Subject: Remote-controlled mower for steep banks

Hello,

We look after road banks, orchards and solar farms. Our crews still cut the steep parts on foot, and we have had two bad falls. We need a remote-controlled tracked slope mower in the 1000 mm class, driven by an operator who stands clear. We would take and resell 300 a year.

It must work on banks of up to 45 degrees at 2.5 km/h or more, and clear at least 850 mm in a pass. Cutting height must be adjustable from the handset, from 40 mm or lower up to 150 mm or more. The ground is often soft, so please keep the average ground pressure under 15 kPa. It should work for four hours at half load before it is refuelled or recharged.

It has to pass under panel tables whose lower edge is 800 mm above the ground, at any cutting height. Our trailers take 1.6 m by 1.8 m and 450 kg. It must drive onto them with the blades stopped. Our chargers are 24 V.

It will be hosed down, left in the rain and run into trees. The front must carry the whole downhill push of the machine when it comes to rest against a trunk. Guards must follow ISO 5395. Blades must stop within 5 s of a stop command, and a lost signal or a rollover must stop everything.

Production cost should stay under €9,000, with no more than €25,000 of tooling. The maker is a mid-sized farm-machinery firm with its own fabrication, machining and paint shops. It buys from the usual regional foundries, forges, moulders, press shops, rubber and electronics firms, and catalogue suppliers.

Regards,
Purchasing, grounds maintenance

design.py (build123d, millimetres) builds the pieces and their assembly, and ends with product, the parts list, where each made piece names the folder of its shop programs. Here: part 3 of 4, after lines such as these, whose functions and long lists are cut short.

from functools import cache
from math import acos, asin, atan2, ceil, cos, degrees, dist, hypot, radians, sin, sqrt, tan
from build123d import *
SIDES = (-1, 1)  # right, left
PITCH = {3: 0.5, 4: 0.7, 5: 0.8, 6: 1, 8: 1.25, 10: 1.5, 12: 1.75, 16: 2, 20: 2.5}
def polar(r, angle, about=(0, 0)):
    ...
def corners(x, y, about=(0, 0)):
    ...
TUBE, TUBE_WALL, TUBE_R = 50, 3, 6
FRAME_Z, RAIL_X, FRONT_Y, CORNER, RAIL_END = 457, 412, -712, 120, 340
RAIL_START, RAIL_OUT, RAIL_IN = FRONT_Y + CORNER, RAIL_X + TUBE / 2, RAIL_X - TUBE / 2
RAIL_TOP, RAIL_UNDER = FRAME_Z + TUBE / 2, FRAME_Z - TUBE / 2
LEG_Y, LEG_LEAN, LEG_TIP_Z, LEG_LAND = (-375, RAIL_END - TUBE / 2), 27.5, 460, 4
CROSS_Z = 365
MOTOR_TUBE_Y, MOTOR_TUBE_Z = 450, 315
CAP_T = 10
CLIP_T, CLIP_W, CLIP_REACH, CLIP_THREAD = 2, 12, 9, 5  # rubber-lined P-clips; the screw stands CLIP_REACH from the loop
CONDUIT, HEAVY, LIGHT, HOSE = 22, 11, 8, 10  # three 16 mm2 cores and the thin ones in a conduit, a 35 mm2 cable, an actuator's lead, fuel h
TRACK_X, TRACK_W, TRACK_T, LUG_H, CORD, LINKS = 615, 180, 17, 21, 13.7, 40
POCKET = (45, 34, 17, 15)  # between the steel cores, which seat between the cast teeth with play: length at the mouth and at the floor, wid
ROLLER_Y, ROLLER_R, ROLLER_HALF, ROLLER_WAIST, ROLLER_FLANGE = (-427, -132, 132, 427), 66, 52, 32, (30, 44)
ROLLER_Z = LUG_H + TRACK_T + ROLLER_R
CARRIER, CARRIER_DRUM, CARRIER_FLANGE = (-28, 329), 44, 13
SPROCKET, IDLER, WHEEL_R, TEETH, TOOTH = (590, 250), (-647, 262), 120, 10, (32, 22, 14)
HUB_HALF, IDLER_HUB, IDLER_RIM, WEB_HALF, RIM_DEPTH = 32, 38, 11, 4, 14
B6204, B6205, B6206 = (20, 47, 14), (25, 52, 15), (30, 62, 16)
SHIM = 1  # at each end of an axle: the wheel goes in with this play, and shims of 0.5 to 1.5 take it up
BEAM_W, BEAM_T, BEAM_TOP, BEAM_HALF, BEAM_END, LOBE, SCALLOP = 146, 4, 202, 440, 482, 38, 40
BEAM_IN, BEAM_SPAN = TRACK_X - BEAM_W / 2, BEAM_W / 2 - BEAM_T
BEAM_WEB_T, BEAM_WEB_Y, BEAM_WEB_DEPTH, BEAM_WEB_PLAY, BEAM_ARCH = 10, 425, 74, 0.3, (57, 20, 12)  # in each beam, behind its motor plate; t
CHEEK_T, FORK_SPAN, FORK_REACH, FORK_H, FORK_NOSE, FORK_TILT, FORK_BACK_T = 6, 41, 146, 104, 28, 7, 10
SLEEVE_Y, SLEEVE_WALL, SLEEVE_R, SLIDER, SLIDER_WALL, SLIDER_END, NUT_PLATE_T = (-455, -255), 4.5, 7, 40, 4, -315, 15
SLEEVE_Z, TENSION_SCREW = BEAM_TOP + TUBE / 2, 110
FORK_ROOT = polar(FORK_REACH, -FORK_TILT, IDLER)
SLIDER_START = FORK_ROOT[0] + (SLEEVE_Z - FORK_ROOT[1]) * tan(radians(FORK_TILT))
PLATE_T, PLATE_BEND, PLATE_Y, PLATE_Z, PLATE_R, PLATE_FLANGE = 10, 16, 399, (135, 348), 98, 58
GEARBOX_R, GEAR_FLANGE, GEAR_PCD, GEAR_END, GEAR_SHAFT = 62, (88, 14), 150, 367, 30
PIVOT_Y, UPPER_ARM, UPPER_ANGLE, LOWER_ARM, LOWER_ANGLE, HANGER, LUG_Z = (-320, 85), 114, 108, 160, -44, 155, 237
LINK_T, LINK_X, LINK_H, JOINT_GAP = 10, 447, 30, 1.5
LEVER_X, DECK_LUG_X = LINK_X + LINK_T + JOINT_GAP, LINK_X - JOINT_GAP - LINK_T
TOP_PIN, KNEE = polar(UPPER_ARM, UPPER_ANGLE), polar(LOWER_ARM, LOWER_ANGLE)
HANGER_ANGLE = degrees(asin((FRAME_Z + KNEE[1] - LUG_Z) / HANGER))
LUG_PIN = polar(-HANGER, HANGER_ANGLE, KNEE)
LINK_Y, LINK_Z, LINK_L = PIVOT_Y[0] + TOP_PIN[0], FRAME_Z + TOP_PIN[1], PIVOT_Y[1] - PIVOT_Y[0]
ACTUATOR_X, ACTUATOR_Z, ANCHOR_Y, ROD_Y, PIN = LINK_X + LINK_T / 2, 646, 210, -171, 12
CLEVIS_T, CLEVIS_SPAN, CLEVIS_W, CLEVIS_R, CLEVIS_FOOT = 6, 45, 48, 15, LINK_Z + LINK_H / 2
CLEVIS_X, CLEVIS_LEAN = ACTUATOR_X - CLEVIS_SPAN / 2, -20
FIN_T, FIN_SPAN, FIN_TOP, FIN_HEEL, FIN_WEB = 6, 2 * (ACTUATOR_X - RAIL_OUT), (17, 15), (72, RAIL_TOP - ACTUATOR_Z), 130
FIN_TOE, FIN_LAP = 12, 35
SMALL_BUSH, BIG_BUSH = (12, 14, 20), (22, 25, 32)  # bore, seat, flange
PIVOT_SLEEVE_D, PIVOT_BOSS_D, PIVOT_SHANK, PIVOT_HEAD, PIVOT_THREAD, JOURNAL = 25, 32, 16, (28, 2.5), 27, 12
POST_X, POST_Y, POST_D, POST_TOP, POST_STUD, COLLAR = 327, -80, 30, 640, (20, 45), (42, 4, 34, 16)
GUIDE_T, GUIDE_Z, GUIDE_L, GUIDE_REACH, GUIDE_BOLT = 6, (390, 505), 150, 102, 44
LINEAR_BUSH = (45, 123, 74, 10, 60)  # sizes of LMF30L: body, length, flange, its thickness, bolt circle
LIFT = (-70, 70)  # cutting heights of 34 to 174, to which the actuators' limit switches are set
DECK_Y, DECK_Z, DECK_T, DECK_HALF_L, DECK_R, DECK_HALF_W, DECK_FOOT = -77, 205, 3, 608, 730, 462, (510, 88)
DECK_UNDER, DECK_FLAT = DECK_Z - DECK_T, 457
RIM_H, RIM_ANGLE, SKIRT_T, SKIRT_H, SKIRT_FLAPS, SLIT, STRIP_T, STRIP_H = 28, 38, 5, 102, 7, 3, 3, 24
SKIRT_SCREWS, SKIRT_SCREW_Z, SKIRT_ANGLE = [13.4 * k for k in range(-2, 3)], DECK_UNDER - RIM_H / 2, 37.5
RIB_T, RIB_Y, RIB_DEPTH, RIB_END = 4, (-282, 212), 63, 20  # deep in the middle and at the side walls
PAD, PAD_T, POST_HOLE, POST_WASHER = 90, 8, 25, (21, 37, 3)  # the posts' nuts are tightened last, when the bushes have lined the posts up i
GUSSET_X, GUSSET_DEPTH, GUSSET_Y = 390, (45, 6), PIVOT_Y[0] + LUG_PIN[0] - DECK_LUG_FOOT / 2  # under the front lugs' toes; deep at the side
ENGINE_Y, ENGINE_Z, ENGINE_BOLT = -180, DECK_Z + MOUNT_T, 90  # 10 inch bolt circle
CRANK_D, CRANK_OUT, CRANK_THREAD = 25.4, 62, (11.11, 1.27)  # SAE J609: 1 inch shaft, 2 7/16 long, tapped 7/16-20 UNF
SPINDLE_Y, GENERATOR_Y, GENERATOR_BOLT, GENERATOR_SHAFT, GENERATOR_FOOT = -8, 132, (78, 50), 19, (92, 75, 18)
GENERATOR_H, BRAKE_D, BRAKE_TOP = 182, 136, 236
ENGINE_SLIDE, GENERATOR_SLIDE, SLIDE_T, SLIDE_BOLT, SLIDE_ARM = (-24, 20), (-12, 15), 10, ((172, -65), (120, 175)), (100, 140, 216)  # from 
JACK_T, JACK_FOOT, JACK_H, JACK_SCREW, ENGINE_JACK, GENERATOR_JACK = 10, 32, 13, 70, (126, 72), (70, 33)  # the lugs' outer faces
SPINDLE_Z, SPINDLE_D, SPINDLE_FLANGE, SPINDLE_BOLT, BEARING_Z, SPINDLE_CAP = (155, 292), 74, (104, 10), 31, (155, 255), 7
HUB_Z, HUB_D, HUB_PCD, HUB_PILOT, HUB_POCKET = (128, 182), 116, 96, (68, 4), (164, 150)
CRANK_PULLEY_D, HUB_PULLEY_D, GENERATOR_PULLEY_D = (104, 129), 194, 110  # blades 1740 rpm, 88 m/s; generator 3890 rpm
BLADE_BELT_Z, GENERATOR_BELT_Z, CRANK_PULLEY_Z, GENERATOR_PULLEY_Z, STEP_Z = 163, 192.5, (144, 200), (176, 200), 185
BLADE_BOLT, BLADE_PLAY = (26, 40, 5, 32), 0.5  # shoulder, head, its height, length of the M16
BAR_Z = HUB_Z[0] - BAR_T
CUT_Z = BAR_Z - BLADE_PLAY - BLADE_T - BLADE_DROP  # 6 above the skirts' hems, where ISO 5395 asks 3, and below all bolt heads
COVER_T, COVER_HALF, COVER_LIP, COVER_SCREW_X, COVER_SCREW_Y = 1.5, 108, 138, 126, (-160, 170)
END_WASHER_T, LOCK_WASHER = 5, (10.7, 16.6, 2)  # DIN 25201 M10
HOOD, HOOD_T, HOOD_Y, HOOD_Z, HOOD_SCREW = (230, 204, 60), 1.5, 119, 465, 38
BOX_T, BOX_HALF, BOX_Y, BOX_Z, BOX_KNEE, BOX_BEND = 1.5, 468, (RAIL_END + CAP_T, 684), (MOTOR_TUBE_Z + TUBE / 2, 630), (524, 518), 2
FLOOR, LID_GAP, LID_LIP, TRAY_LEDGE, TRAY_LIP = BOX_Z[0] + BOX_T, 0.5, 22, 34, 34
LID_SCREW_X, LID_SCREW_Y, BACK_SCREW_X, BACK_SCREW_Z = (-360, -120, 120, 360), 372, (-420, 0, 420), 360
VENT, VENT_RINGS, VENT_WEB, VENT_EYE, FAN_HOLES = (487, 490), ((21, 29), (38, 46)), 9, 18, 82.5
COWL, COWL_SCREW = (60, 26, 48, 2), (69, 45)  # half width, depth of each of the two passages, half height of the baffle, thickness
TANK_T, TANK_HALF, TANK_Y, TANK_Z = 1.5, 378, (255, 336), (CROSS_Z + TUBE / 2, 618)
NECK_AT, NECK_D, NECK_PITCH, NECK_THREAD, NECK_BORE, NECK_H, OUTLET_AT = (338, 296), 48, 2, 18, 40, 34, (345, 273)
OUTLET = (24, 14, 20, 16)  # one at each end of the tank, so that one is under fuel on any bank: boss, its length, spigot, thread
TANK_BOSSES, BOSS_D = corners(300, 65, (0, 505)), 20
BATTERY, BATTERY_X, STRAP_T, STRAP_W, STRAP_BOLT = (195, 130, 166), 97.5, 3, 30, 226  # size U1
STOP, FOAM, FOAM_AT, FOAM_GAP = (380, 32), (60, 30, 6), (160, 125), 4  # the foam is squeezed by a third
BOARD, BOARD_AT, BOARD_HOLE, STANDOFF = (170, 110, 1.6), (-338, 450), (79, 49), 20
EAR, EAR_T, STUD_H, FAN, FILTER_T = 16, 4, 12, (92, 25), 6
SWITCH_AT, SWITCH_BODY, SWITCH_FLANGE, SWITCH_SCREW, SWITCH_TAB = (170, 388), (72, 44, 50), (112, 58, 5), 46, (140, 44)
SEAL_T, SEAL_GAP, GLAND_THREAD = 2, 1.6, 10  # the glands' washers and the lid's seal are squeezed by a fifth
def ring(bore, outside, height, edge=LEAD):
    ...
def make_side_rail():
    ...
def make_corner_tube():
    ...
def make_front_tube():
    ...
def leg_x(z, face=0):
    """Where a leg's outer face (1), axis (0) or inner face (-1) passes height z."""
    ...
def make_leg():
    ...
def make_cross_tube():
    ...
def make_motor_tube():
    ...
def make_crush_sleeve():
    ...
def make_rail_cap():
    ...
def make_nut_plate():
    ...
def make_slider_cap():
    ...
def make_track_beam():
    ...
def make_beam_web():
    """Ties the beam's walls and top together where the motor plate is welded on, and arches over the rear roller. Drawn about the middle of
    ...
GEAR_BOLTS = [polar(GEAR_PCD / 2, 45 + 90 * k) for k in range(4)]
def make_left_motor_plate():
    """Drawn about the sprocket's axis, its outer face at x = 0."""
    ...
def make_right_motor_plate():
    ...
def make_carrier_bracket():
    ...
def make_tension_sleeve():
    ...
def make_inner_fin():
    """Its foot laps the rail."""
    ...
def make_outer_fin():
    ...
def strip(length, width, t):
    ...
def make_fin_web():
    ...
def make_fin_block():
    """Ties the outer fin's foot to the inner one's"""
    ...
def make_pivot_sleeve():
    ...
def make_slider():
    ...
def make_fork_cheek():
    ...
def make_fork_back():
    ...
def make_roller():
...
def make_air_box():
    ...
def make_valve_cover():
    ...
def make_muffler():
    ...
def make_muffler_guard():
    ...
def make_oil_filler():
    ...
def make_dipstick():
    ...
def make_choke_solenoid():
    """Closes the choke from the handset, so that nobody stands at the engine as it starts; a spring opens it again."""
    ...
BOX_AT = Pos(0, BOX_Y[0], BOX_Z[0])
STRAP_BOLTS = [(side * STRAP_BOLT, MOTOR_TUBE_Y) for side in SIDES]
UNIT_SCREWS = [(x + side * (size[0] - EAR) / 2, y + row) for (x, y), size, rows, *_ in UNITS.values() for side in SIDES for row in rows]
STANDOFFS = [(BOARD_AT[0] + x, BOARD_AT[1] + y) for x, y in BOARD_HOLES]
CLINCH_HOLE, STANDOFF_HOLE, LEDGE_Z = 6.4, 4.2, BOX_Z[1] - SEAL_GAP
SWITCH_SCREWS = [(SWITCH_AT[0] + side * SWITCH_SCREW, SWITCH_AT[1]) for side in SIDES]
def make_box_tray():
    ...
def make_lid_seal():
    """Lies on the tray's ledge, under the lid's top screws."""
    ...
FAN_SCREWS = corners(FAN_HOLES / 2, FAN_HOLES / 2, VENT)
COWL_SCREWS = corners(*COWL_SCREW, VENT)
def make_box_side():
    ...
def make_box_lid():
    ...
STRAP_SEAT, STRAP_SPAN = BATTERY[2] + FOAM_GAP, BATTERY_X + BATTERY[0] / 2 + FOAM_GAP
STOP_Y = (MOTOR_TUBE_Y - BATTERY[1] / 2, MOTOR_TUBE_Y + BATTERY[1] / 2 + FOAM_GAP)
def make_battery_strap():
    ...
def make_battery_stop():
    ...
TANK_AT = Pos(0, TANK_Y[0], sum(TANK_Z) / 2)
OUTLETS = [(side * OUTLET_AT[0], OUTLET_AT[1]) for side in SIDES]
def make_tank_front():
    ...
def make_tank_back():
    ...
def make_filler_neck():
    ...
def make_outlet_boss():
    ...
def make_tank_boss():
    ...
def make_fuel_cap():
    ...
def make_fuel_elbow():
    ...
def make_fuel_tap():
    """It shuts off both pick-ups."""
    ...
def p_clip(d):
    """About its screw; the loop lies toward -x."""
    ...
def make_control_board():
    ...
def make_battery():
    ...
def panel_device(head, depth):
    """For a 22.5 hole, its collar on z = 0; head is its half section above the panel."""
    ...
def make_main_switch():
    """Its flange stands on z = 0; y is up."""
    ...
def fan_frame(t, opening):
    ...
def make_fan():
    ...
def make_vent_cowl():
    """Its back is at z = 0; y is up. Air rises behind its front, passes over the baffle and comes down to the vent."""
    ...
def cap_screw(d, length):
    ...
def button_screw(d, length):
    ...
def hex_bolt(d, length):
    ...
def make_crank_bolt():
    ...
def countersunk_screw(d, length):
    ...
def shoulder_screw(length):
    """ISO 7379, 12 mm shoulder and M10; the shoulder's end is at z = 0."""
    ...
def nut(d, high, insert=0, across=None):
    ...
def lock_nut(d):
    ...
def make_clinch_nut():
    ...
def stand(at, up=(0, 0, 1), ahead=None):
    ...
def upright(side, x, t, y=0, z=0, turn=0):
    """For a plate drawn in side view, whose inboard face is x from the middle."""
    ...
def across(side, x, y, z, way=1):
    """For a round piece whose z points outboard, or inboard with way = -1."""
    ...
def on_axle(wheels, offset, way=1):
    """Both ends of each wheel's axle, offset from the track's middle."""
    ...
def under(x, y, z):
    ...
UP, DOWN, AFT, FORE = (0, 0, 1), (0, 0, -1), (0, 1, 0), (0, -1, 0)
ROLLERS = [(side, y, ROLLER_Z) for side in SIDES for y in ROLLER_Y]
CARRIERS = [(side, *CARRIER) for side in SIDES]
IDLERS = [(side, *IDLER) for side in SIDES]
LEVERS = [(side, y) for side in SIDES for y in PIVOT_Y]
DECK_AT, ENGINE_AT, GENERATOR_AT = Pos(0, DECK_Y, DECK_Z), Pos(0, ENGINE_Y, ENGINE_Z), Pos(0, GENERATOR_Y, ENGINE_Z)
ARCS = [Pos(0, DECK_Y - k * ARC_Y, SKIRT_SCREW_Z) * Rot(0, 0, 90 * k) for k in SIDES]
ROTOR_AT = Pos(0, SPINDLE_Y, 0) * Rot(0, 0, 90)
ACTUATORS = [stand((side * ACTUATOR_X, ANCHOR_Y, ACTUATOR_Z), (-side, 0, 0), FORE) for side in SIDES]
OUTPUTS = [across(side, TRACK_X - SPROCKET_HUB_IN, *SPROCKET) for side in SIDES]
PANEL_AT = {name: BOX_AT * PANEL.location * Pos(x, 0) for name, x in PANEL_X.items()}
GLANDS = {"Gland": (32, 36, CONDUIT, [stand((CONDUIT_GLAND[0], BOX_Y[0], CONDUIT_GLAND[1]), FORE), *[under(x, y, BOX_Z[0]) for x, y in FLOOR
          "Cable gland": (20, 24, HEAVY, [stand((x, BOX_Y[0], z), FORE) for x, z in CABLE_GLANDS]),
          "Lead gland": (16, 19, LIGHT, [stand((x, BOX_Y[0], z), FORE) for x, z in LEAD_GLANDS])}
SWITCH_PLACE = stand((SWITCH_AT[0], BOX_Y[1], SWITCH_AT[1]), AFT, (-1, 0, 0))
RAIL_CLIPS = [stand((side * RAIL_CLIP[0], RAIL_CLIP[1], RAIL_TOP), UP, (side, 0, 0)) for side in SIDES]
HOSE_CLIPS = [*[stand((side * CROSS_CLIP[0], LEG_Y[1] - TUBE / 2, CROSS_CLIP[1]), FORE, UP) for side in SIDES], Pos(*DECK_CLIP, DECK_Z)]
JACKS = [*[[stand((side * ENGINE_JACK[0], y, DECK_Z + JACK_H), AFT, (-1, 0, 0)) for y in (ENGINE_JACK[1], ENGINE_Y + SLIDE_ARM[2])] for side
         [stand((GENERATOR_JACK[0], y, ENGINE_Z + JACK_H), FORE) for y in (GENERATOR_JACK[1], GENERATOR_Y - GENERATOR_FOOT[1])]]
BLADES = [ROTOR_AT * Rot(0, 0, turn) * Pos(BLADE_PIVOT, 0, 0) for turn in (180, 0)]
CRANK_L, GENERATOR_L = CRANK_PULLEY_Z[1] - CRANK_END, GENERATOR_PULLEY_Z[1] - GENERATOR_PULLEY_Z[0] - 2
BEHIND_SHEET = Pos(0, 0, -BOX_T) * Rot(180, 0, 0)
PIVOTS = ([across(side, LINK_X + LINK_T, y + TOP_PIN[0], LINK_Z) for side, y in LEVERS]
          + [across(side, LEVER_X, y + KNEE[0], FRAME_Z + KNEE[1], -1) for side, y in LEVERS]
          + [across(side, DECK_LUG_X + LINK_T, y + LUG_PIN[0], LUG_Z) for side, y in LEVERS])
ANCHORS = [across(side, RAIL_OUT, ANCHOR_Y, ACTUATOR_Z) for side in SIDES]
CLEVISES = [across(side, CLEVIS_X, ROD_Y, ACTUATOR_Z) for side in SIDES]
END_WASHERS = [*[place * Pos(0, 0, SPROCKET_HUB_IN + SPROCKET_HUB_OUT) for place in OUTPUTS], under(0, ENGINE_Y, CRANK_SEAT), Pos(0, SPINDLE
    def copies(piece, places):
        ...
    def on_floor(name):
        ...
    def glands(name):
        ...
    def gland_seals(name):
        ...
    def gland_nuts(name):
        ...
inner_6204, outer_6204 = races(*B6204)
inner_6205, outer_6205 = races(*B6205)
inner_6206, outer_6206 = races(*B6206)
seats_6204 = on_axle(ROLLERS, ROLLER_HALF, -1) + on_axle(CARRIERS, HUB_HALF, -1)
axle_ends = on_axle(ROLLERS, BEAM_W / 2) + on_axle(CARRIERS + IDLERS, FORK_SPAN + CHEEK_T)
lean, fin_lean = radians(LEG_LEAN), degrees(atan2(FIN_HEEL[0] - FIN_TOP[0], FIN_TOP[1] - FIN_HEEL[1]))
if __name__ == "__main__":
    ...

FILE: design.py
    leg_top = (RAIL_OUT + LEG_LAND * sin(lean) - TUBE / 2 * cos(lean), LEG_TIP_Z - LEG_LAND * cos(lean) - TUBE / 2 * sin(lean))
    gear_bolts = [across(side, BEAM_IN, *SPROCKET) * Pos(*at) for side in SIDES for at in GEAR_BOLTS]
    guide_bolts = [across(side, RAIL_OUT, POST_Y + k * GUIDE_BOLT, FRAME_Z) for side in SIDES for k in SIDES]
    top_screws = [Pos(x, LID_SCREW_Y, BOX_Z[1] + BOX_T) for x in LID_SCREW_X]
    back_screws = [stand((x, BOX_Y[1], BACK_SCREW_Z), AFT) for x in BACK_SCREW_X]
    switch_screws = [stand((x, BOX_Y[1], z), AFT) for x, z in SWITCH_SCREWS]
    wall_nuts = [Pos(x, LID_SCREW_Y, LEDGE_Z) for x in LID_SCREW_X] + back_screws + switch_screws
    skirt_screws = [arc * Rot(0, 0, a) * Pos(DECK_R, 0, 0) * Rot(0, 90, 0) for arc in ARCS for a in SKIRT_SCREWS]
    fan_screws = [across(side, BOX_HALF, y, z) for side in SIDES for y, z in FAN_SCREWS]
    cowl_screws = [across(side, BOX_HALF + COWL[3], y, z) for side in SIDES for y, z in COWL_SCREWS]
    box_bolts = [stand((side * RAIL_X, BOX_Y[0] + BOX_T, FRAME_Z), AFT) for side in SIDES]
    tank_bolts = [stand((x, BOX_Y[0] + BOX_T, z), AFT) for x, z in TANK_BOSSES]
    foam_pads = [place for side in SIDES for place in (under(side * FOAM_AT[0], MOTOR_TUBE_Y, FLOOR + STRAP_SEAT), stand((side * STRAP_SPAN, MOTOR_TUBE_Y, FLOOR + FOAM_AT[1]), (-side, 0, 0), UP),
                                                       stand((side * BATTERY_X, STOP_Y[1], FLOOR + STOP[1] / 2), FORE))]
    flip = Rot(180, 0, 0)

    assembly = Compound(children=[
        *copies(make_side_rail(), [stand((side * RAIL_X, RAIL_START, FRAME_Z), (0, 0, side), AFT) for side in SIDES]),  # Side rail
        *copies(make_corner_tube(), [stand((side * (RAIL_X - CORNER), FRONT_Y, FRAME_Z), (0, 0, side), (side, 1, 0)) for side in SIDES]),  # Corner tube
        Pos(CORNER - RAIL_X, FRONT_Y, FRAME_Z) * make_front_tube(),  # Front tube-1
        *copies(make_leg(), [stand((side * leg_top[0], y, leg_top[1]), (0, -side, 0), (side * sin(lean), 0, -cos(lean))) for side in SIDES for y in LEG_Y]),  # Leg
        stand((-leg_x(CROSS_Z, -1), LEG_Y[1], CROSS_Z), FORE) * make_cross_tube(),  # Cross tube-1
        Pos(PLATE_T - BEAM_IN, MOTOR_TUBE_Y, MOTOR_TUBE_Z) * make_motor_tube(),  # Motor tube-1
        *copies(make_rail_cap(), [stand((side * RAIL_X, RAIL_END, FRAME_Z), AFT) for side in SIDES]),  # Rail cap
        *copies(make_track_beam(), [Pos(side * TRACK_X, 0, ROLLER_Z) for side in SIDES]),  # Track beam
        *copies(make_beam_web(), [stand((side * TRACK_X, BEAM_WEB_Y + BEAM_WEB_T, BEAM_TOP - BEAM_T), FORE) for side in SIDES]),  # Beam web
        Pos(-BEAM_IN, *SPROCKET) * make_right_motor_plate(),  # Right motor plate-1
        Pos(BEAM_IN, *SPROCKET) * make_left_motor_plate(),  # Left motor plate-1
        *copies(make_carrier_bracket(), [upright(side, x, CHEEK_T, *CARRIER) for side in SIDES for x in (TRACK_X - FORK_SPAN - CHEEK_T, TRACK_X + FORK_SPAN)]),  # Carrier bracket
        *copies(make_tension_sleeve(), [stand((side * TRACK_X, SLEEVE_Y[0], SLEEVE_Z), UP, AFT) for side in SIDES]),  # Tension sleeve
        *copies(make_nut_plate(), [stand((side * TRACK_X, SLEEVE_Y[1], SLEEVE_Z), AFT) for side in SIDES]),  # Nut plate
        *copies(make_inner_fin(), [upright(side, RAIL_OUT, FIN_T, ANCHOR_Y, ACTUATOR_Z) for side in SIDES]),  # Inner fin
        *copies(make_outer_fin(), [upright(side, RAIL_OUT + FIN_SPAN - FIN_T, FIN_T, ANCHOR_Y, ACTUATOR_Z) for side in SIDES]),  # Outer fin
        *copies(make_fin_block(), [across(side, RAIL_OUT + FIN_T, ANCHOR_Y + (FIN_TOE + FIN_HEEL[0]) / 2, RAIL_TOP - FIN_LAP / 2) for side in SIDES]),  # Fin block
        *copies(make_fin_web(), [Pos(side * ACTUATOR_X, ANCHOR_Y + FIN_HEEL[0], RAIL_TOP) * Rot(90 + fin_lean, 0, 0) * Pos(0, FIN_WEB / 2, 3) for side in SIDES]),  # Fin web
        *copies(make_pivot_sleeve(), [across(side, RAIL_OUT, y, FRAME_Z) for side, y in LEVERS]),  # Pivot sleeve
        *copies(make_crush_sleeve(), [*[place * flip for place in guide_bolts], *[Pos(x, y, MOTOR_TUBE_Z - TUBE / 2) for x, y in STRAP_BOLTS]]),  # Crush sleeve

        *copies(make_track(), [Pos(side * TRACK_X, 0, 0) for side in SIDES]),  # Track
        *copies(make_roller(), [across(side, TRACK_X, y, z) for side, y, z in ROLLERS]),  # Roller
        *copies(make_roller_axle(), [across(side, TRACK_X, y, z) for side, y, z in ROLLERS]),  # Roller axle
        *copies(make_roller_spacer(), on_axle(ROLLERS, ROLLER_HALF)),  # Roller spacer
        *copies(make_carrier_roller(), [across(side, TRACK_X, y, z) for side, y, z in CARRIERS]),  # Carrier roller
        *copies(make_carrier_axle(), [across(side, TRACK_X, y, z) for side, y, z in CARRIERS]),  # Carrier axle
        *copies(make_carrier_spacer(), on_axle(CARRIERS, HUB_HALF)),  # Carrier spacer
        *copies(inner_6204, seats_6204),  # Roller inner ring
        *copies(outer_6204, seats_6204),  # Roller outer ring
        *copies(make_idler(), [upright(1, side * TRACK_X, 0, y, z, 36 * (side + 1.5)) for side, y, z in IDLERS]),  # Idler
        *copies(make_idler_axle(), [across(side, TRACK_X, y, z) for side, y, z in IDLERS]),  # Idler axle
        *copies(make_idler_spacer(), on_axle(IDLERS, HUB_HALF)),  # Idler spacer
        *copies(inner_6205, on_axle(IDLERS, HUB_HALF, -1)),  # Idler inner ring
        *copies(outer_6205, on_axle(IDLERS, HUB_HALF, -1)),  # Idler outer ring
        *copies(ring(10.5, 30, SHIM, 0), on_axle(ROLLERS, BEAM_SPAN, -1) + on_axle(CARRIERS + IDLERS, FORK_SPAN, -1)),  # Axle shim
        *copies(ring(10.5, 30, 2.5, 0), axle_ends),  # Axle washer
        *copies(cap_screw(10, 25), [place * Pos(0, 0, 2.5) for place in axle_ends]),  # Axle screw
        *copies(make_slider(), [stand((side * TRACK_X, SLIDER_START, SLEEVE_Z), (1, 0, 0)) for side in SIDES]),  # Slider
        *copies(make_slider_cap(), [stand((side * TRACK_X, SLIDER_END, SLEEVE_Z), AFT) for side in SIDES]),  # Slider cap
        *copies(make_fork_back(), [stand((side * TRACK_X, *FORK_ROOT), (0, *polar(-1, -FORK_TILT))) for side in SIDES]),  # Fork back
        *copies(make_fork_cheek(), [upright(side, x, CHEEK_T, *IDLER, -FORK_TILT) for side in SIDES for x in (TRACK_X - FORK_SPAN - CHEEK_T, TRACK_X + FORK_SPAN)]),  # Fork cheek
        *copies(hex_bolt(16, TENSION_SCREW), [stand((side * TRACK_X, SLIDER_END + CAP_T + TENSION_SCREW, SLEEVE_Z), AFT) for side in SIDES]),  # Tension screw
        *copies(nut(16, 14.8), [stand((side * TRACK_X, SLEEVE_Y[1] + NUT_PLATE_T, SLEEVE_Z), AFT) for side in SIDES]),  # Tension nut
        *copies(make_gearmotor(), [across(side, BEAM_IN, *SPROCKET) for side in SIDES]),  # Gearmotor
        *copies(shaft_end(GEAR_SHAFT, (40, GEAR_NOSE - 10.1), GEAR_OUT), OUTPUTS),  # Gearmotor shaft
        *copies(key(GEAR_SHAFT, GEAR_OUT), OUTPUTS),  # Sprocket key
        *copies(make_sprocket(), [across(side, TRACK_X, *SPROCKET) for side in SIDES]),  # Sprocket
        *copies(cap_screw(10, 40), [place * Pos(0, 0, GEAR_FLANGE[1]) for place in gear_bolts]),  # Gearmotor screw
        *copies(lock_nut(10), [place * Pos(0, 0, -PLATE_T) * flip for place in gear_bolts]),  # Gearmotor nut
        *copies(make_end_washer(), END_WASHERS),  # End washer
        *copies(ring(*LOCK_WASHER, 0), [END_WASHERS[k] * Pos(0, 0, END_WASHER_T) for k in (0, 1, 3)]),  # Lock washer
        *copies(cap_screw(10, 25), [place * Pos(0, 0, END_WASHER_T + LOCK_WASHER[2]) for place in END_WASHERS[:2]]),  # Sprocket screw

        *copies(make_lever(), [upright(side, LEVER_X, LINK_T, y, FRAME_Z) for side, y in LEVERS]),  # Lever
        *copies(make_hanger(), [upright(side, LINK_X, LINK_T, y + LUG_PIN[0], LUG_Z, HANGER_ANGLE) for side, y in LEVERS]),  # Hanger

        *copies(make_link(), [upright(side, LINK_X, LINK_T, LINK_Y, LINK_Z) for side in SIDES]),  # Link
        *copies(make_clevis_foot(), [Pos(side * ACTUATOR_X, ROD_Y + CLEVIS_LEAN, CLEVIS_FOOT) for side in SIDES]),  # Clevis foot
        *copies(make_clevis_cheek(), [upright(side, x, CLEVIS_T, ROD_Y, ACTUATOR_Z) for side in SIDES for x in (CLEVIS_X, CLEVIS_X + CLEVIS_SPAN - CLEVIS_T)]),  # Clevis cheek
        *copies(make_pivot_pin(), [across(side, LINK_X + LINK_T, y, FRAME_Z) for side, y in LEVERS]),  # Pivot pin
        *copies(flanged_bush(*BIG_BUSH), [across(side, LEVER_X, y, FRAME_Z) for side, y in LEVERS]),  # Pivot bush
        *copies(ring(17, 30, 3, 0), [across(side, RAIL_IN, y, FRAME_Z, -1) for side, y in LEVERS]),  # Pivot washer
        *copies(lock_nut(16), [across(side, RAIL_IN - 3, y, FRAME_Z, -1) for side, y in LEVERS]),  # Pivot nut
        *copies(flanged_bush(*SMALL_BUSH), [place * Pos(0, 0, JOINT_GAP) for place in PIVOTS]),  # Link bush
        *copies(shoulder_screw(JOURNAL), PIVOTS),  # Link screw
        *copies(nut(10, 5), [place * Pos(0, 0, -LINK_T) * flip for place in PIVOTS]),  # Link nut
        *copies(make_actuator_housing(), ACTUATORS),  # Actuator housing
        *copies(make_actuator_cap(), ACTUATORS),  # Actuator motor cap
        *copies(make_actuator_tube(), ACTUATORS),  # Actuator tube
        *copies(make_actuator_rod(), ACTUATORS),  # Actuator rod
        *copies(shoulder_screw(FIN_SPAN), ANCHORS),  # Anchor screw
        *copies(shoulder_screw(CLEVIS_SPAN), CLEVISES),  # Clevis screw
        *copies(lock_nut(10), [place * flip for place in ANCHORS + CLEVISES]),  # Actuator nut
        *copies(make_guide_bracket(), [stand((side * POST_X, POST_Y, FRAME_Z), UP, (side, 0, 0)) for side in SIDES]),  # Guide bracket
        *copies(cap_screw(10, 70), guide_bolts),  # Guide screw
        *copies(lock_nut(10), [place * Pos(0, 0, -TUBE - GUIDE_T) * flip for place in guide_bolts]),  # Guide nut
        *copies(make_linear_bush(), [Pos(side * POST_X, POST_Y, GUIDE_Z[1]) for side in SIDES]),  # Linear bush
        *copies(cap_screw(6, 10), [Pos(side * POST_X + x, POST_Y + y, GUIDE_Z[1] + LINEAR_BUSH[3] - 6) for side in SIDES for x, y in BUSH_SCREWS]),  # Bush screw
        *copies(make_post(), [Pos(side * POST_X, POST_Y, POST_TOP - POST_L) for side in SIDES]),  # Post
        *copies(ring(*POST_WASHER, 0), [Pos(side * POST_X, POST_Y, z) for z in (DECK_Z, DECK_UNDER - PAD_T - POST_WASHER[2]) for side in SIDES]),  # Post washer
        *copies(lock_nut(20), [under(side * POST_X, POST_Y, DECK_UNDER - PAD_T - POST_WASHER[2]) for side in SIDES]),  # Post nut
        *copies(make_post_collar(), [Pos(side * POST_X, POST_Y, POST_TOP) for side in SIDES]),  # Post collar
        *copies(hex_bolt(12, 35), [Pos(side * POST_X, POST_Y, POST_TOP + COLLAR[3]) for side in SIDES]),  # Collar bolt

        DECK_AT * make_deck_shell(),  # Deck shell-1
        DECK_AT * make_engine_plate(),  # Engine plate-1
        *copies(make_deck_rim(), ARCS),  # Deck rim
        *copies(make_corner_plate(), [stand((0, DECK_Y + end * (DECK_SIDE - 1 - DECK_T / 2) + side * DECK_T / 2, DECK_Z), (0, -side, 0), (side, 0, 0)) for side in SIDES for end in SIDES]),  # Corner plate
        *copies(make_deck_rib(), [stand((0, y + RIB_T / 2, DECK_UNDER), FORE) for y in RIB_Y]),  # Deck rib
        *copies(make_deck_lug(), [upright(side, DECK_LUG_X, LINK_T, y + LUG_PIN[0], LUG_Z) for side, y in LEVERS]),  # Deck lug
        *copies(make_lug_gusset(), [stand((0, GUSSET_Y + side * RIB_T / 2, DECK_UNDER), (0, -side, 0), (side, 0, 0)) for side in SIDES]),  # Lug gusset
        *copies(make_post_pad(), [under(side * POST_X, POST_Y, DECK_UNDER) for side in SIDES]),  # Post pad
        *copies(make_post_stiffener(), [upright(side, x, RIB_T, POST_Y, DECK_UNDER) for side in SIDES for x in (POST_X - PAD / 2 - RIB_T, POST_X + PAD / 2)]),  # Post stiffener
        *copies(make_jack_lug(), [lug * Pos(0, 0, -JACK_T) for lug, _ in JACKS]),  # Jack lug
        *copies(hex_bolt(8, JACK_SCREW), [tip * Pos(0, 0, JACK_SCREW) for _, tip in JACKS]),  # Jack screw
        *copies(nut(8, 6.8), [lug for lug, _ in JACKS]),  # Jack nut
        *copies(make_skirt(), ARCS),  # Skirt
        *copies(make_skirt_strip(), ARCS),  # Skirt strip
        *copies(button_screw(6, 20), skirt_screws),  # Skirt screw
        *copies(lock_nut(6), [place * Pos(0, 0, -DECK_T - SKIRT_T - STRIP_T) * flip for place in skirt_screws]),  # Skirt nut
        DECK_AT * make_belt_cover(),  # Belt cover-1
        *copies(cap_screw(6, 16), [under(x, y, DECK_UNDER - COVER_T) for x, y in COVER_SCREWS]),  # Cover screw
        *copies(lock_nut(6), [Pos(x, y, DECK_Z) for x, y in COVER_SCREWS]),  # Cover nut
        Pos(0, SPINDLE_Y, DECK_UNDER) * make_spindle_housing(),  # Spindle housing-1
        *copies(cap_screw(8, 20), [Pos(x, y, ENGINE_Z + SPINDLE_FLANGE[1]) for x, y in SPINDLE_BOLTS]),  # Spindle screw
        Pos(0, SPINDLE_Y, SPINDLE_Z[1]) * make_spindle_cap(),  # Spindle cap-1
        *copies(inner_6206, [Pos(0, SPINDLE_Y, z) for z in BEARING_Z]),  # Spindle inner ring
        *copies(outer_6206, [Pos(0, SPINDLE_Y, z) for z in BEARING_Z]),  # Spindle outer ring
        Pos(0, SPINDLE_Y, BEARING_Z[0] + B6206[2]) * make_spindle_spacer(),  # Spindle spacer-1
        Pos(0, SPINDLE_Y, HUB_POCKET[1]) * make_spindle_collar(),  # Spindle collar-1
        ROTOR_AT * Pos(0, 0, DECK_UNDER) * make_spindle_shaft(),  # Spindle shaft-1
        ROTOR_AT * Pos(0, 0, DECK_UNDER) * make_blade_hub(),  # Blade hub-1
        END_WASHERS[3] * Pos(0, 0, END_WASHER_T + LOCK_WASHER[2]) * hex_bolt(10, 25),  # End bolt-1
        ROTOR_AT * Pos(0, 0, BAR_Z) * make_blade_bar(),  # Blade bar-1
        *copies(hex_bolt(10, 25), [ROTOR_AT * under(x, y, BAR_Z) for x, y in HUB_BOLTS]),  # Bar bolt
        *copies(make_blade(), [place * Pos(0, 0, CUT_Z) for place in BLADES]),  # Blade
        *copies(make_blade_bolt(), [place * under(0, 0, BAR_Z) for place in BLADES]),  # Blade bolt
        *copies(lock_nut(16), [place * Pos(0, 0, HUB_Z[0]) for place in BLADES]),  # Blade nut
        ENGINE_AT * make_engine_slide(),  # Engine slide-1
        ENGINE_AT * make_engine_block(),  # Engine block-1
        ENGINE_AT * make_engine_shroud(),  # Engine shroud-1
        ENGINE_AT * make_shroud_screw(),  # Shroud screw-1
        ENGINE_AT * make_fan_ring(),  # Fan ring-1
        ENGINE_AT * make_air_box(),  # Air box-1
        ENGINE_AT * make_valve_cover(),  # Valve cover-1
        ENGINE_AT * make_muffler(),  # Muffler-1
        ENGINE_AT * make_muffler_guard(),  # Muffler guard-1
        ENGINE_AT * make_oil_filler(),  # Oil filler-1
        ENGINE_AT * make_dipstick(),  # Dipstick-1
        ENGINE_AT * make_choke_solenoid(),  # Choke solenoid-1
        under(0, ENGINE_Y, CRANK_PULLEY_Z[1]) * shaft_end(CRANK_D, (35, ENGINE_Z + 59.9 - CRANK_PULLEY_Z[1]), CRANK_L, CRANK_THREAD[0]),  # Crankshaft-1
        under(0, ENGINE_Y, CRANK_PULLEY_Z[1]) * key(CRANK_D, CRANK_L),  # Crank key-1
        Pos(0, ENGINE_Y, DECK_UNDER) * make_crank_pulley(),  # Crank pulley-1
        END_WASHERS[2] * Pos(0, 0, END_WASHER_T) * make_crank_bolt(),  # Crank bolt-1
        *copies(countersunk_screw(10, 30), [ENGINE_AT * under(x, y, 0) for x, y in ENGINE_BOLTS]),  # Engine screw
        *copies(ring(10.5, 30, 2.5, 0), [Pos(x, y, ENGINE_Z + SLIDE_T) for x, y in SLIDE_BOLTS]),  # Engine washer
        *copies(hex_bolt(10, 20), [Pos(x, y, ENGINE_Z + SLIDE_T + 2.5) for x, y in SLIDE_BOLTS]),  # Slide bolt
        GENERATOR_AT * make_generator(),  # Generator-1
        GENERATOR_AT * make_blade_brake(),  # Blade brake-1
        under(0, GENERATOR_Y, GENERATOR_PULLEY_Z[1]) * shaft_end(GENERATOR_SHAFT, (26, ENGINE_Z + 39.9 - GENERATOR_PULLEY_Z[1]), GENERATOR_L, 6),  # Generator shaft-1
        under(0, GENERATOR_Y, GENERATOR_PULLEY_Z[1]) * key(GENERATOR_SHAFT, GENERATOR_L),  # Generator key-1
        Pos(0, GENERATOR_Y, DECK_UNDER) * make_generator_pulley(),  # Generator pulley-1
        under(0, GENERATOR_Y, GENERATOR_PULLEY_Z[0]) * ring(6.6, 28, 3, 0),  # Pulley washer-1
        under(0, GENERATOR_Y, GENERATOR_PULLEY_Z[0] - 3) * cap_screw(6, 20),  # Pulley screw-1
        *copies(ring(8.4, 24, 2, 0), [Pos(x, y, ENGINE_Z + GENERATOR_FOOT[2]) for x, y in GENERATOR_BOLTS]),  # Generator washer
        *copies(hex_bolt(8, 30), [Pos(x, y, ENGINE_Z + GENERATOR_FOOT[2] + 2) for x, y in GENERATOR_BOLTS]),  # Generator screw
        Pos(0, HOOD_Y, HOOD_Z) * make_generator_hood(),  # Generator hood-1
        *copies(button_screw(6, 12), [Pos(x, y, HOOD_Z) for x, y in corners(HOOD_SCREW, HOOD_SCREW, (0, GENERATOR_Y))]),  # Hood screw
        Pos(0, ENGINE_Y, BLADE_BELT_Z) * v_belt(CRANK_PULLEY_D[0], HUB_PULLEY_D, SPINDLE_Y - ENGINE_Y, [z - BLADE_BELT_Z for z in BLADE_GROOVES]),  # Blade belt-1
        Pos(0, ENGINE_Y, GENERATOR_BELT_Z) * v_belt(CRANK_PULLEY_D[1], GENERATOR_PULLEY_D, GENERATOR_Y - ENGINE_Y, [0]),  # Generator belt-1

        BOX_AT * make_box_tray(),  # Box tray-1
        *copies(make_box_side(), [upright(side, BOX_HALF - BOX_T, BOX_T, BOX_Y[0], BOX_Z[0]) for side in SIDES]),  # Box side
        BOX_AT * make_box_lid(),  # Box lid-1
        Pos(0, BOX_Y[0], LEDGE_Z) * make_lid_seal(),  # Lid seal-1
        *copies(make_clinch_nut(), [place * BEHIND_SHEET for place in wall_nuts] + [under(x, y, BOX_Z[0]) for x, y in UNIT_SCREWS]),  # Clinch nut
        *copies(ring(5.3, 10, 1, 0), top_screws),  # Lid washer
        *copies(button_screw(5, 10), [place * Pos(0, 0, 1) for place in top_screws] + [place * Pos(0, 0, BOX_T) for place in back_screws]),  # Lid screw
        *copies(ring(10.5, 30, 2.5, 0), box_bolts),  # Box washer
        *copies(hex_bolt(10, 16), [place * Pos(0, 0, 2.5) for place in box_bolts]),  # Box bolt
        *copies(make_battery_stop(), [stand((0, y, FLOOR + STOP[1] / 2), way) for y, way in zip(STOP_Y, (FORE, AFT))]),  # Battery stop
        *copies(make_battery(), [Pos(side * BATTERY_X, MOTOR_TUBE_Y, FLOOR) for side in SIDES]),  # Battery
        Pos(0, MOTOR_TUBE_Y, FLOOR) * make_battery_strap(),  # Battery strap-1
        *copies(strip(*FOAM), foam_pads),  # Battery pad
        *copies(hex_bolt(10, 70), [under(x, y, MOTOR_TUBE_Z - TUBE / 2) for x, y in STRAP_BOLTS]),  # Strap screw
        *copies(lock_nut(10), [Pos(x, y, FLOOR + STRAP_T) for x, y in STRAP_BOLTS]),  # Strap nut
        on_floor("Motor controller"),  # Motor controller-1
        on_floor("Regulator"),  # Regulator-1
        on_floor("Contactor"),  # Contactor-1
        on_floor("Main fuse"),  # Main fuse-1
        on_floor("Starter fuse"),  # Starter fuse-1
        on_floor("Board fuse"),  # Board fuse-1
        on_floor("Lift fuse"),  # Lift fuse-1
        on_floor("Lift controller"),  # Lift controller-1
        on_floor("Equaliser"),  # Equaliser-1
        on_floor("Brake chopper"),  # Brake chopper-1
        on_floor("Tilt switch"),  # Tilt switch-1
        on_floor("Receiver"),  # Receiver-1
        *copies(cap_screw(5, 10), [Pos(x, y, FLOOR + EAR_T) for x, y in UNIT_SCREWS]),  # Unit screw
        *copies(ring(3, STANDOFF_HOLE, STANDOFF, 0), [Pos(x, y, BOX_Z[0]) for x, y in STANDOFFS]),  # Standoff
        Pos(*BOARD_AT, BOX_Z[0] + STANDOFF) * make_control_board(),  # Control board-1
        *copies(cap_screw(3, 6), [Pos(x, y, BOX_Z[0] + STANDOFF + BOARD[2]) for x, y in STANDOFFS]),  # Board screw
        *copies(fan_frame(FILTER_T, 0), [across(side, BOX_HALF - BOX_T, *VENT, -1) for side in SIDES]),  # Vent filter
        *copies(make_fan(), [across(side, BOX_HALF - BOX_T - FILTER_T, *VENT, -1) for side in SIDES]),  # Fan
        *copies(button_screw(4, 40), fan_screws),  # Fan screw
        *copies(lock_nut(4), [place * Pos(0, 0, -BOX_T - FILTER_T - FAN[1]) * flip for place in fan_screws]),  # Fan nut
        *copies(make_vent_cowl(), [stand((side * BOX_HALF, *VENT), (side, 0, 0), (0, side, 0)) for side in SIDES]),  # Vent cowl
        *copies(button_screw(4, 12), cowl_screws),  # Cowl screw
        *copies(lock_nut(4), [place * Pos(0, 0, -COWL[3] - BOX_T) * flip for place in cowl_screws]),  # Cowl nut
        SWITCH_PLACE * make_main_switch(),  # Main switch-1
        *copies(button_screw(5, 10), [place * Pos(0, 0, SWITCH_FLANGE[2]) for place in switch_screws]),  # Switch screw
        PANEL_AT["stop"] * panel_device([(15, 0), (15, 10), (9, 10), (9, 18), (20, 18), (20, 25), (12, 31), (0, 32)], 48),  # Stop button-1
        PANEL_AT["lamp"] * panel_device([(14.5, 0), (14.5, 6), (10, 12), (0, 13)], 40),  # Generator lamp-1
        PANEL_AT["reset"] * panel_device([(14.5, 0), (14.5, 6), (11, 6), (11, 10), (0, 10)], 42),  # Reset button-1
        PANEL_AT["meter"] * panel_device([(15, 0), (15, 11), (13, 13), (0, 13)], 40),  # Voltmeter-1
        PANEL_AT["aerial"] * panel_device([(22, 0), (22, 8), (10, 14), (7, 40), (0, 42)], 20),  # Aerial-1
        PANEL_AT["charger"] * panel_device([(15, 0), (15, 12), (12, 15), (0, 15)], 25),  # Charging socket-1
        *copies(nut(22, 6, across=28), [place * BEHIND_SHEET for place in PANEL_AT.values()]),  # Panel nut
        *gland_seals("Gland"),  # Gland seal
        *glands("Gland"),  # Gland
        *gland_nuts("Gland"),  # Gland nut
        *gland_seals("Cable gland"),  # Cable gland seal
        *glands("Cable gland"),  # Cable gland
        *gland_nuts("Cable gland"),  # Cable gland nut
        *gland_seals("Lead gland"),  # Lead gland seal
        *glands("Lead gland"),  # Lead gland
        *gland_nuts("Lead gland"),  # Lead gland nut
        RAIL_CLIPS[0] * p_clip(CONDUIT + HEAVY),  # Conduit clip-1
        RAIL_CLIPS[1] * p_clip(2 * HEAVY),  # Cable clip-1
        *copies(p_clip(HOSE), HOSE_CLIPS),  # Hose clip
        *copies(button_screw(CLIP_THREAD, 10), [place * Pos(0, 0, CLIP_T) for place in RAIL_CLIPS + HOSE_CLIPS]),  # Clip screw
        TANK_AT * make_tank_front(),  # Tank front-1
        TANK_AT * make_tank_back(),  # Tank back-1
        Pos(*NECK_AT, TANK_Z[1]) * make_filler_neck(),  # Filler neck-1
        *copies(make_outlet_boss(), [under(x, y, TANK_Z[0]) for x, y in OUTLETS]),  # Outlet boss
        *copies(make_tank_boss(), [stand((x, TANK_Y[1], z), AFT) for x, z in TANK_BOSSES]),  # Tank boss
        *copies(ring(8.4, 24, 2, 0), tank_bolts),  # Tank washer
        *copies(hex_bolt(8, 16), [place * Pos(0, 0, 2) for place in tank_bolts]),  # Tank bolt
        Pos(*NECK_AT, TANK_Z[1] + NECK_H) * make_fuel_cap(),  # Fuel cap-1
        under(*OUTLETS[0], TANK_Z[0] - OUTLET[1]) * make_fuel_elbow(),  # Fuel elbow-1
        under(*OUTLETS[1], TANK_Z[0] - OUTLET[1]) * make_fuel_tap(),  # Fuel tap-1
    ])

    def named(piece, *numbers):
        """Copies by their numbers; a pair is a span."""
        return [f"{piece}-{k}" for n in numbers for k in (range(n[0], n[1] + 1) if isinstance(n, tuple) else [n])]

    def pair(piece, k):
        return named(piece, 2 * k - 1, 2 * k)

    ORANGE, GREY, BLACK, ZINC = "#f29708 paint", "#7d8185 paint", "#1c1d20 paint", "zinc steel"
    S235, DC01, C45, IRON = "mild steel S235", "steel DC01", "steel C45", "ductile iron"
    MADE = [
        (S235, ORANGE, "Side rail, Corner tube, Front tube, Leg, Cross tube, Motor tube, Rail cap, Track beam, Beam web, Right motor plate, Left motor plate, Carrier bracket, Tension sleeve, Nut plate, "
                       "Inner fin, Outer fin, Fin block, Fin web, Pivot sleeve, Crush sleeve, Slider, Slider cap, Fork back, Fork cheek, Guide bracket"),
        (DC01, ORANGE, "Box tray, Box side, Battery stop, Box lid, Generator hood"),
        (S235, BLACK, "Lever, Hanger, Link, Clevis foot, Clevis cheek, Filler neck, Outlet boss, Tank boss"),
        (DC01, BLACK, "Tank front, Tank back"),
        (IRON, BLACK, "Roller, Idler, Sprocket"),
        (S235, GREY, "Deck shell, Corner plate, Engine plate, Deck rim, Deck rib, Deck lug, Lug gusset, Post pad, Post stiffener, Jack lug"),
        (DC01, GREY, "Belt cover"),
        (S235, ZINC, "Skirt strip, Battery strap, Engine slide"),
        (C45, ZINC, "Carrier roller, Roller axle, Carrier axle, Idler axle, Pivot pin, Spindle shaft, Blade hub, Crank pulley, Generator pulley"),
        ("free-cutting steel 11SMnPb30", ZINC, "Roller spacer, Carrier spacer, Idler spacer, Spindle spacer, Spindle collar, End washer, Post collar"),
        ("aluminium 6061-T6", "aluminium", "Spindle housing"),
        ("hardened shaft steel", "chrome", "Post"),
        ("structural steel S355", BLACK, "Blade bar"),
        ("alloy steel 42CrMo4", BLACK, "Blade"),
        ("rubber CR", "black rubber", "Skirt"),
        ("rubber EPDM", "black rubber", "Lid seal"),
        ("FR4", "green", "Control board"),
    ]
    # Screws without a lock nut are set with thread locker.
    STANDARD = {
        "Tension screw": f"ISO4017 M16x{TENSION_SCREW}", "Tension nut": "ISO4032 M16", "Gearmotor screw": "ISO4762 M10x40", "Gearmotor nut": "ISO7040 M10", "Sprocket screw": "ISO4762 M10x25",
        "Axle screw": "ISO4762 M10x25", "Pivot washer": "ISO7089 M16", "Pivot nut": "ISO7040 M16", "Link nut": "ISO4035 M10", "Actuator nut": "ISO7040 M10", "Guide screw": "ISO4762 M10x70",
        "Guide nut": "ISO7040 M10", "Bush screw": "ISO4762 M6x10", "Post nut": "ISO7040 M20", "Collar bolt": "ISO4017 M12x35", "Jack screw": f"ISO4017 M8x{JACK_SCREW}", "Jack nut": "ISO4032 M8",
        "Skirt screw": "ISO7380 M6x20", "Skirt nut": "ISO7040 M6", "Cover screw": "ISO4762 M6x16", "Cover nut": "ISO7040 M6", "Spindle screw": "ISO4762 M8x20", "End bolt": "ISO4017 M10x25", "Bar bolt": "ISO4017 M10x25",
        "Blade nut": "ISO7040 M16", "Engine screw": "ISO10642 M10x30", "Slide bolt": "ISO4017 M10x20", "Pulley screw": "ISO4762 M6x20", "Generator screw": "ISO4017 M8x30",
        "Post washer": "ISO7089 M20", "Lid washer": "NYLON M5", "Switch screw": "ISO7380 M5x10", "Clip screw": f"ISO7380 M{CLIP_THREAD}x10",
        "Hood screw": "ISO7380 M6x12", "Clinch nut": "CLINCH M5", "Lid screw": "ISO7380 M5x10", "Box bolt": "ISO4017 M10x16", "Strap screw": "ISO4017 M10x70", "Strap nut": "ISO7040 M10",
        "Unit screw": "ISO4762 M5x10", "Standoff": f"STANDOFF M3x{STANDOFF}", "Board screw": "ISO4762 M3x6", "Fan screw": "ISO7380 M4x40", "Fan nut": "ISO10511 M4", "Cowl screw": "ISO7380 M4x12", "Cowl nut": "ISO10511 M4", "Tank bolt": "ISO4017 M8x16",
    }

    def thread(d, start, end, at=(0, 0), male=False, pitch=None):
        return {"male": male, "d": d, "pitch": pitch or PITCH[d], "from": [*at, start], "to": [*at, end]}

    def unit(name, finish, material, grams=None, threads=()):
        return {"bought": name, "finish": finish, "material": material, **({"grams": grams} if grams else {}), **({"threads": list(threads)} if threads else {})}

    ENGINE = "petrol engine: vertical-shaft four-stroke motor 452 cc, 11 kW at 3300 rpm, 12 V starter and choke solenoid with fused loom, pulse fuel pump"
    GEARMOTOR = "brushless gear motor 24 V 2000 W 3000 rpm, geared 50:1, spring brake 12 N m, Hall sensors, IP67 socket"
    ACTUATOR = "linear actuator 24 V 84 W, 4000 N at 6 mm/s, 100 mm stroke, self-locking screw, adjustable limit switches, Hall sensors, IP66"
    GENERATOR = "permanent-magnet generator 28 V 3000 W, three-phase, with spring-applied tail brake 12 N m, 12 kJ a stop, coil 24 V 30 W"
    STEEL, ALUMINIUM, PLASTIC = "steel", "aluminium", "black plastic"
    panel_thread = [thread(22, 0, -14, male=True, pitch=1.5)]
    BOUGHT = {
        "Track": unit(f"rubber track {TRACK_W} x 84 x {LINKS}, steel cords and cores, pockets {POCKET[0]} long", "#2b2b2d rubber", "rubber", 24000),
        "Axle washer": unit("washer ISO 7093 M10", ZINC, STEEL), "Engine washer": unit("washer ISO 7093 M10", ZINC, STEEL),
        "Box washer": unit("washer ISO 7093 M10", ZINC, STEEL), "Tank washer": unit("washer ISO 7093 M8", ZINC, STEEL),
        "Axle shim": unit(f"shim washer 10.5 x 30 x {SHIM}", ZINC, STEEL),
        "Crank bolt": unit("hexagon bolt 7/16-20 UNF x 1 inch, grade 8", ZINC, STEEL, None, [thread(CRANK_THREAD[0], 0, -25.4, male=True, pitch=CRANK_THREAD[1])]),
        "Blade bolt": unit("rotary cutter blade bolt M16, class 10.9, hardened shoulder 26 x 6.5", "blackened steel", STEEL, None, [thread(16, 0, -BLADE_BOLT[3], male=True)]),
        "Spindle cap": unit("rubber-covered end cap 62 x 7", "black rubber", "rubber NBR", 20),
        "Generator washer": unit("washer ISO 7093 M8", ZINC, STEEL), "Pulley washer": unit("shaft end washer 6.6 x 28 x 3", ZINC, STEEL),
        "Gearmotor": unit(GEARMOTOR, BLACK, STEEL, 16400), "Gearmotor shaft": unit(GEARMOTOR, STEEL, STEEL, 600, [thread(10, GEAR_OUT, GEAR_OUT - 24)]),
        "Sprocket key": unit("parallel key DIN 6885 A 8 x 7 x 63", STEEL, STEEL), "Crank key": unit("parallel key 1/4 x 1/4 x 1 1/4 inch", STEEL, STEEL),
        "Generator key": unit("parallel key DIN 6885 A 6 x 6 x 16", STEEL, STEEL),
        "Pivot bush": unit("flanged bronze bush 22 x 25 x 11.5", "bronze", "bronze"), "Link bush": unit("flanged bronze bush 12 x 14 x 11.5", "bronze", "bronze"),
        **{name: unit(f"shoulder screw ISO 7379 12 x {length}", "blackened steel", STEEL, None, [thread(10, 0, -16, male=True)])
           for name, length in (("Link screw", JOURNAL), ("Anchor screw", round(FIN_SPAN)), ("Clevis screw", CLEVIS_SPAN))},
        "Actuator housing": unit(ACTUATOR, BLACK, ALUMINIUM, 2100), "Actuator motor cap": unit(ACTUATOR, ALUMINIUM, ALUMINIUM, 70),
        "Actuator tube": unit(ACTUATOR, ALUMINIUM, ALUMINIUM, 450), "Actuator rod": unit(ACTUATOR, "stainless steel", "stainless steel", 600),
        "Linear bush": unit("flanged plain linear bush 30 x 45 x 123, short self-aligning liner, wipers", "chrome", STEEL, 760),
        **{f"{name} {race} ring": unit(f"sealed ball bearing {size}", STEEL, STEEL, grams)  # the spindle's have C3 clearance, as both their rings are pressed
           for name, size, masses in (("Roller", "6204-2RS", (40, 66)), ("Idler", "6205-2RS", (48, 80)), ("Spindle", "6206-2RS C3", (70, 130))) for race, grams in zip(("inner", "outer"), masses)},
        "Engine block": unit(ENGINE, "#3c3d40 paint", ALUMINIUM, 26700, [thread(10, SLIDE_T, SLIDE_T + 28, at) for at in ENGINE_BOLTS]), "Shroud screw": unit(ENGINE, ZINC, STEEL),
        "Engine shroud": unit(ENGINE, "#232427 plastic", "PP", 1500), "Fan ring": unit(ENGINE, "#b02a26 plastic", "PP", 40), "Air box": unit(ENGINE, "#333437 plastic", "PP", 600),
        "Valve cover": unit(ENGINE, ALUMINIUM, ALUMINIUM, 300), "Muffler": unit(ENGINE, "blackened steel", STEEL, 1600), "Muffler guard": unit(ENGINE, BLACK, STEEL, 260),
        "Oil filler": unit(ENGINE, PLASTIC, "PA6", 80), "Dipstick": unit(ENGINE, "#e6e020 plastic", "PA6", 40), "Choke solenoid": unit(ENGINE, "blackened steel", STEEL, 120),
        "Crankshaft": unit(ENGINE, STEEL, STEEL, 800, [thread(CRANK_THREAD[0], CRANK_L, CRANK_L - 24, pitch=CRANK_THREAD[1])]),
        "Generator": unit(GENERATOR, "#3c3d40 paint", ALUMINIUM, 10700),
        "Blade brake": unit(GENERATOR, "#3c3d40 paint", STEEL, 2400, [thread(6, HOOD_Z - HOOD_T - ENGINE_Z, BRAKE_TOP, at) for at in corners(HOOD_SCREW, HOOD_SCREW)]),
        "Generator shaft": unit(GENERATOR, STEEL, STEEL, 280, [thread(6, GENERATOR_L, GENERATOR_L - 24)]),
        "Blade belt": unit("banded V-belt 3 x XPZ 812", "black rubber", "rubber", 195), "Generator belt": unit("V-belt XPZ 987", "black rubber", "rubber", 65),
        "Lock washer": unit("wedge-locking washer pair M10, DIN 25201", ZINC, STEEL, 2),
        "Battery": unit("sealed lead-acid battery 12 V 35 Ah", PLASTIC, "ABS", 10500),
        "Motor controller": unit("two-channel brushless motor controller 24 V, 2 x 150 A peak, with brake outputs, potted", ALUMINIUM, ALUMINIUM, 1800),
        "Regulator": unit("three-phase rectifier-regulator 28 V 120 A", ALUMINIUM, ALUMINIUM, 1100),
        "Contactor": unit("DC contactor 200 A, coil 24 V", PLASTIC, "PA6", 450),
        "Main fuse": unit("ANL fuse 200 A in its holder", PLASTIC, "PA6", 130),
        "Starter fuse": unit("ANL fuse 150 A in its holder", PLASTIC, "PA6", 130),
        "Board fuse": unit("fuse 15 A in a stud holder", PLASTIC, "PA6", 30), "Lift fuse": unit("fuse 15 A in a stud holder", PLASTIC, "PA6", 30),
        "Lift controller": unit("synchronising controller for two Hall-sensor actuators 24 V, 2 x 10 A, soft start, current limit, potted", PLASTIC, "ABS", 250),
        "Equaliser": unit("battery equaliser 2 x 12 V, 10 A, with fused leads, potted", ALUMINIUM, ALUMINIUM, 200),
        "Brake chopper": unit("braking chopper 29.5 V with finned 0.5 ohm resistor, 1.7 kW for 30 s, thermal cut-out", ALUMINIUM, ALUMINIUM, 1000),
        "Tilt switch": unit("damped tilt switch, normally closed, opens at 55 degrees, 5 A", PLASTIC, "PA6", 60),
        "Battery pad": unit("self-adhesive EPDM foam strip 30 x 6", "black rubber", "foam", 2),
        "Receiver": unit("radio set 2.4 GHz, six channels, 300 m: receiver 5 V, fail-safe, and handset with stop button", PLASTIC, "ABS", 25),  # two tracks, lift, start, choke, stop
        "Fan": unit("fan 92 mm 24 V 3 W", PLASTIC, "PBT", 95),  # the left one, far from the board, draws in; the right one blows out
        "Vent filter": unit("fan filter 92 mm, mat in a frame", PLASTIC, "PP", 12),
        "Vent cowl": unit("hose-proof cowl for a 92 mm fan, baffled, open below", PLASTIC, "PP", 100),
        "Main switch": unit("two-pole battery isolator switch 2 x 200 A, sealed flange", "red plastic", "PA6", 380), "Stop button": unit("emergency stop switch 22 mm, normally closed, 10 A", "red plastic", "PA6", 50, panel_thread),

        "Generator lamp": unit("LED lamp 22 mm 24 V", "amber plastic", "PC", 20, panel_thread), "Reset button": unit("push switch 22 mm", "green plastic", "PA6", 25, panel_thread),
        "Voltmeter": unit("panel voltmeter 22 mm, 6 to 60 V", PLASTIC, "PC", 20, panel_thread), "Aerial": unit("panel aerial 2.4 GHz", PLASTIC, "ABS", 45, panel_thread),
        "Charging socket": unit("charging socket 22 mm, 24 V 15 A, two-pole, polarised, with sealing cap, mating plug, and plugged leads with a 15 A fuse at the battery's lug", PLASTIC, "PA6", 45, panel_thread),
        "Panel nut": unit("panel nut M22 x 1.5", PLASTIC, "PA6", 3, [thread(22, 0, 6, pitch=1.5)]),
        **{name: unit(f"cable gland M{d} x 1.5 for {bore} mm", PLASTIC, "PA6", None, [thread(d, 0, -GLAND_THREAD, male=True, pitch=1.5)]) for name, (d, _, bore, _) in GLANDS.items()},
        **{f"{name} nut": unit(f"lock nut M{d} x 1.5", PLASTIC, "PA6", None, [thread(d, 0, 5, pitch=1.5)]) for name, (d, *_) in GLANDS.items()},
        **{f"{name} seal": unit(f"sealing washer M{d}", "black rubber", "rubber EPDM", 1) for name, (d, *_) in GLANDS.items()},
        **{name: unit(f"rubber-lined P-clip {d} x {CLIP_W}", ZINC, STEEL, grams) for name, d, grams in (("Conduit clip", CONDUIT + HEAVY, 18), ("Cable clip", 2 * HEAVY, 13), ("Hose clip", HOSE, 8))},
        "Fuel cap": unit("fuel cap M48 x 2 with gasket, roll-over valve, and pressure and vacuum relief", "#1d3f9a paint", ALUMINIUM, 110, [thread(NECK_D, -14, 0, pitch=NECK_PITCH)]),
        "Fuel tap": unit("twin-inlet fuel tap M16 with self-closing pick-up, bonded seal and filter bowl", ZINC, "zinc", 110, [thread(OUTLET[3], 0, -OUTLET[1], male=True)]),
        "Fuel elbow": unit("fuel elbow M16 with self-closing pick-up and bonded seal", ZINC, "zinc", 60, [thread(OUTLET[3], 0, -OUTLET[1], male=True)]),
    }
    pieces = {name: {"folder": name.lower().replace(" ", "_"), "material": material, "finish": finish} for material, finish, names in MADE for name in names.split(", ")}
    pieces |= {name: {"bought": size} for name, size in STANDARD.items()} | BOUGHT
    pieces["Axle screw"]["finish"] = pieces["Sprocket screw"]["finish"] = pieces["Guide screw"]["finish"] = "blackened steel"
    pieces["Skirt screw"]["finish"] = ZINC
    pieces["Nut plate"]["threads"] = [thread(16, 0, NUT_PLATE_T)]
    pieces["Pivot pin"]["threads"] = [thread(PIVOT_SHANK, -PIVOT_GRIP - PIVOT_THREAD, -PIVOT_GRIP + 2, male=True)]

    ENGINE_PARTS = [f"{name}-1" for name in ("Engine block", "Engine shroud", "Shroud screw", "Fan ring", "Air box", "Valve cover", "Muffler", "Muffler guard", "Oil filler", "Dipstick", "Choke solenoid")]
    bodies = {"frame": ["Side rail-1"], "deck": [
        *ENGINE_PARTS, "Deck shell-1", "Engine plate-1", "Engine slide-1", "Belt cover-1", "Spindle housing-1", "Spindle cap-1", "Hose clip-3", "Clip screw-5",
        "Generator-1", "Blade brake-1", "Generator hood-1", "Blade belt-1", "Generator belt-1", *named("Skirt screw", (1, 10)), *named("Skirt nut", (1, 10)),
        *[c for name in ("Deck rim", "Deck rib", "Lug gusset", "Post pad", "Skirt", "Skirt strip", "Post", "Post nut", "Post collar", "Collar bolt", "Spindle outer ring") for c in pair(name, 1)],
        *[c for name in ("Jack lug", "Jack screw", "Jack nut") for c in named(name, (1, 3))],
        *[c for name in ("Corner plate", "Deck lug", "Post stiffener", "Post washer", "Spindle screw", "Engine washer", "Engine screw", "Slide bolt", "Generator washer", "Generator screw",
                         "Hood screw", "Cover screw", "Cover nut") for c in named(name, (1, 4))],
        *named("Link screw", (9, 12)), *named("Link nut", (9, 12))],
        "crankshaft": ["Crankshaft-1", "Crank key-1", "Crank pulley-1", "End washer-3", "Crank bolt-1"],
        "blade rotor": ["Blade hub-1", "Spindle shaft-1", "Spindle collar-1", "Spindle spacer-1", "End washer-4", "Lock washer-3", "End bolt-1", "Blade bar-1", *named("Bar bolt", (1, 4)),
                        *[c for name in ("Spindle inner ring", "Blade bolt", "Blade nut") for c in pair(name, 1)]],
        "generator rotor": ["Generator shaft-1", "Generator key-1", "Generator pulley-1", "Pulley washer-1", "Pulley screw-1"]}
    joins, loops, stops, drives = [], [], [], []
    joints = [{"name": "deck lift", "type": "slide", "on": "frame", "moves": "deck", "at": [0, POST_Y, DECK_Z], "axis": UP, "range": LIFT},
              *[{"name": name, "type": "hinge", "on": "deck", "moves": name, "at": [0, y, DECK_Z], "axis": DOWN}
                for name, y in (("crankshaft", ENGINE_Y), ("blade rotor", SPINDLE_Y), ("generator rotor", GENERATOR_Y))]]
    couples = [{"follows": "blade rotor", "drive": "crankshaft", "between": ["Blade hub-1", "Crank pulley-1"], "belt": "Blade belt-1"},
               {"follows": "generator rotor", "drive": "crankshaft", "between": ["Generator pulley-1", "Crank pulley-1"], "belt": "Generator belt-1"}]
    drives.append({"joint": "crankshaft", "by": ["Engine block-1", "Crankshaft-1"], "rated": 30, "peak": 33, "speed": 3300 * 6})
    ACROSS_X = (1, 0, 0)

    def hinge(name, on, at, copies, **more):
        bodies[name] = copies
        joints.append({"name": name, "type": "hinge", "on": on, "moves": name, "at": at, "axis": ACROSS_X, **more})

    def weld(piece, *others):
        joins.extend([piece, other, "weld"] for other in others)

    def press(piece, *others):
        joins.extend([piece, other, "press"] for other in others)

    def stroke(lift):
        """How far the rod moves for a lift of the deck."""
        reach = (LUG_PIN[0], LUG_PIN[1] + lift)
        far = hypot(*reach)
        lower = degrees(atan2(reach[1], reach[0])) + 90 - degrees(asin((LOWER_ARM ** 2 + far ** 2 - HANGER ** 2) / (2 * LOWER_ARM * far)))
        top = polar(UPPER_ARM, UPPER_ANGLE + lower - LOWER_ANGLE)
        return hypot(ROD_L - top[0] + TOP_PIN[0], top[1] - TOP_PIN[1]) - ROD_L

    STROKE = [int(stroke(lift) * 10) / 10 for lift in LIFT]
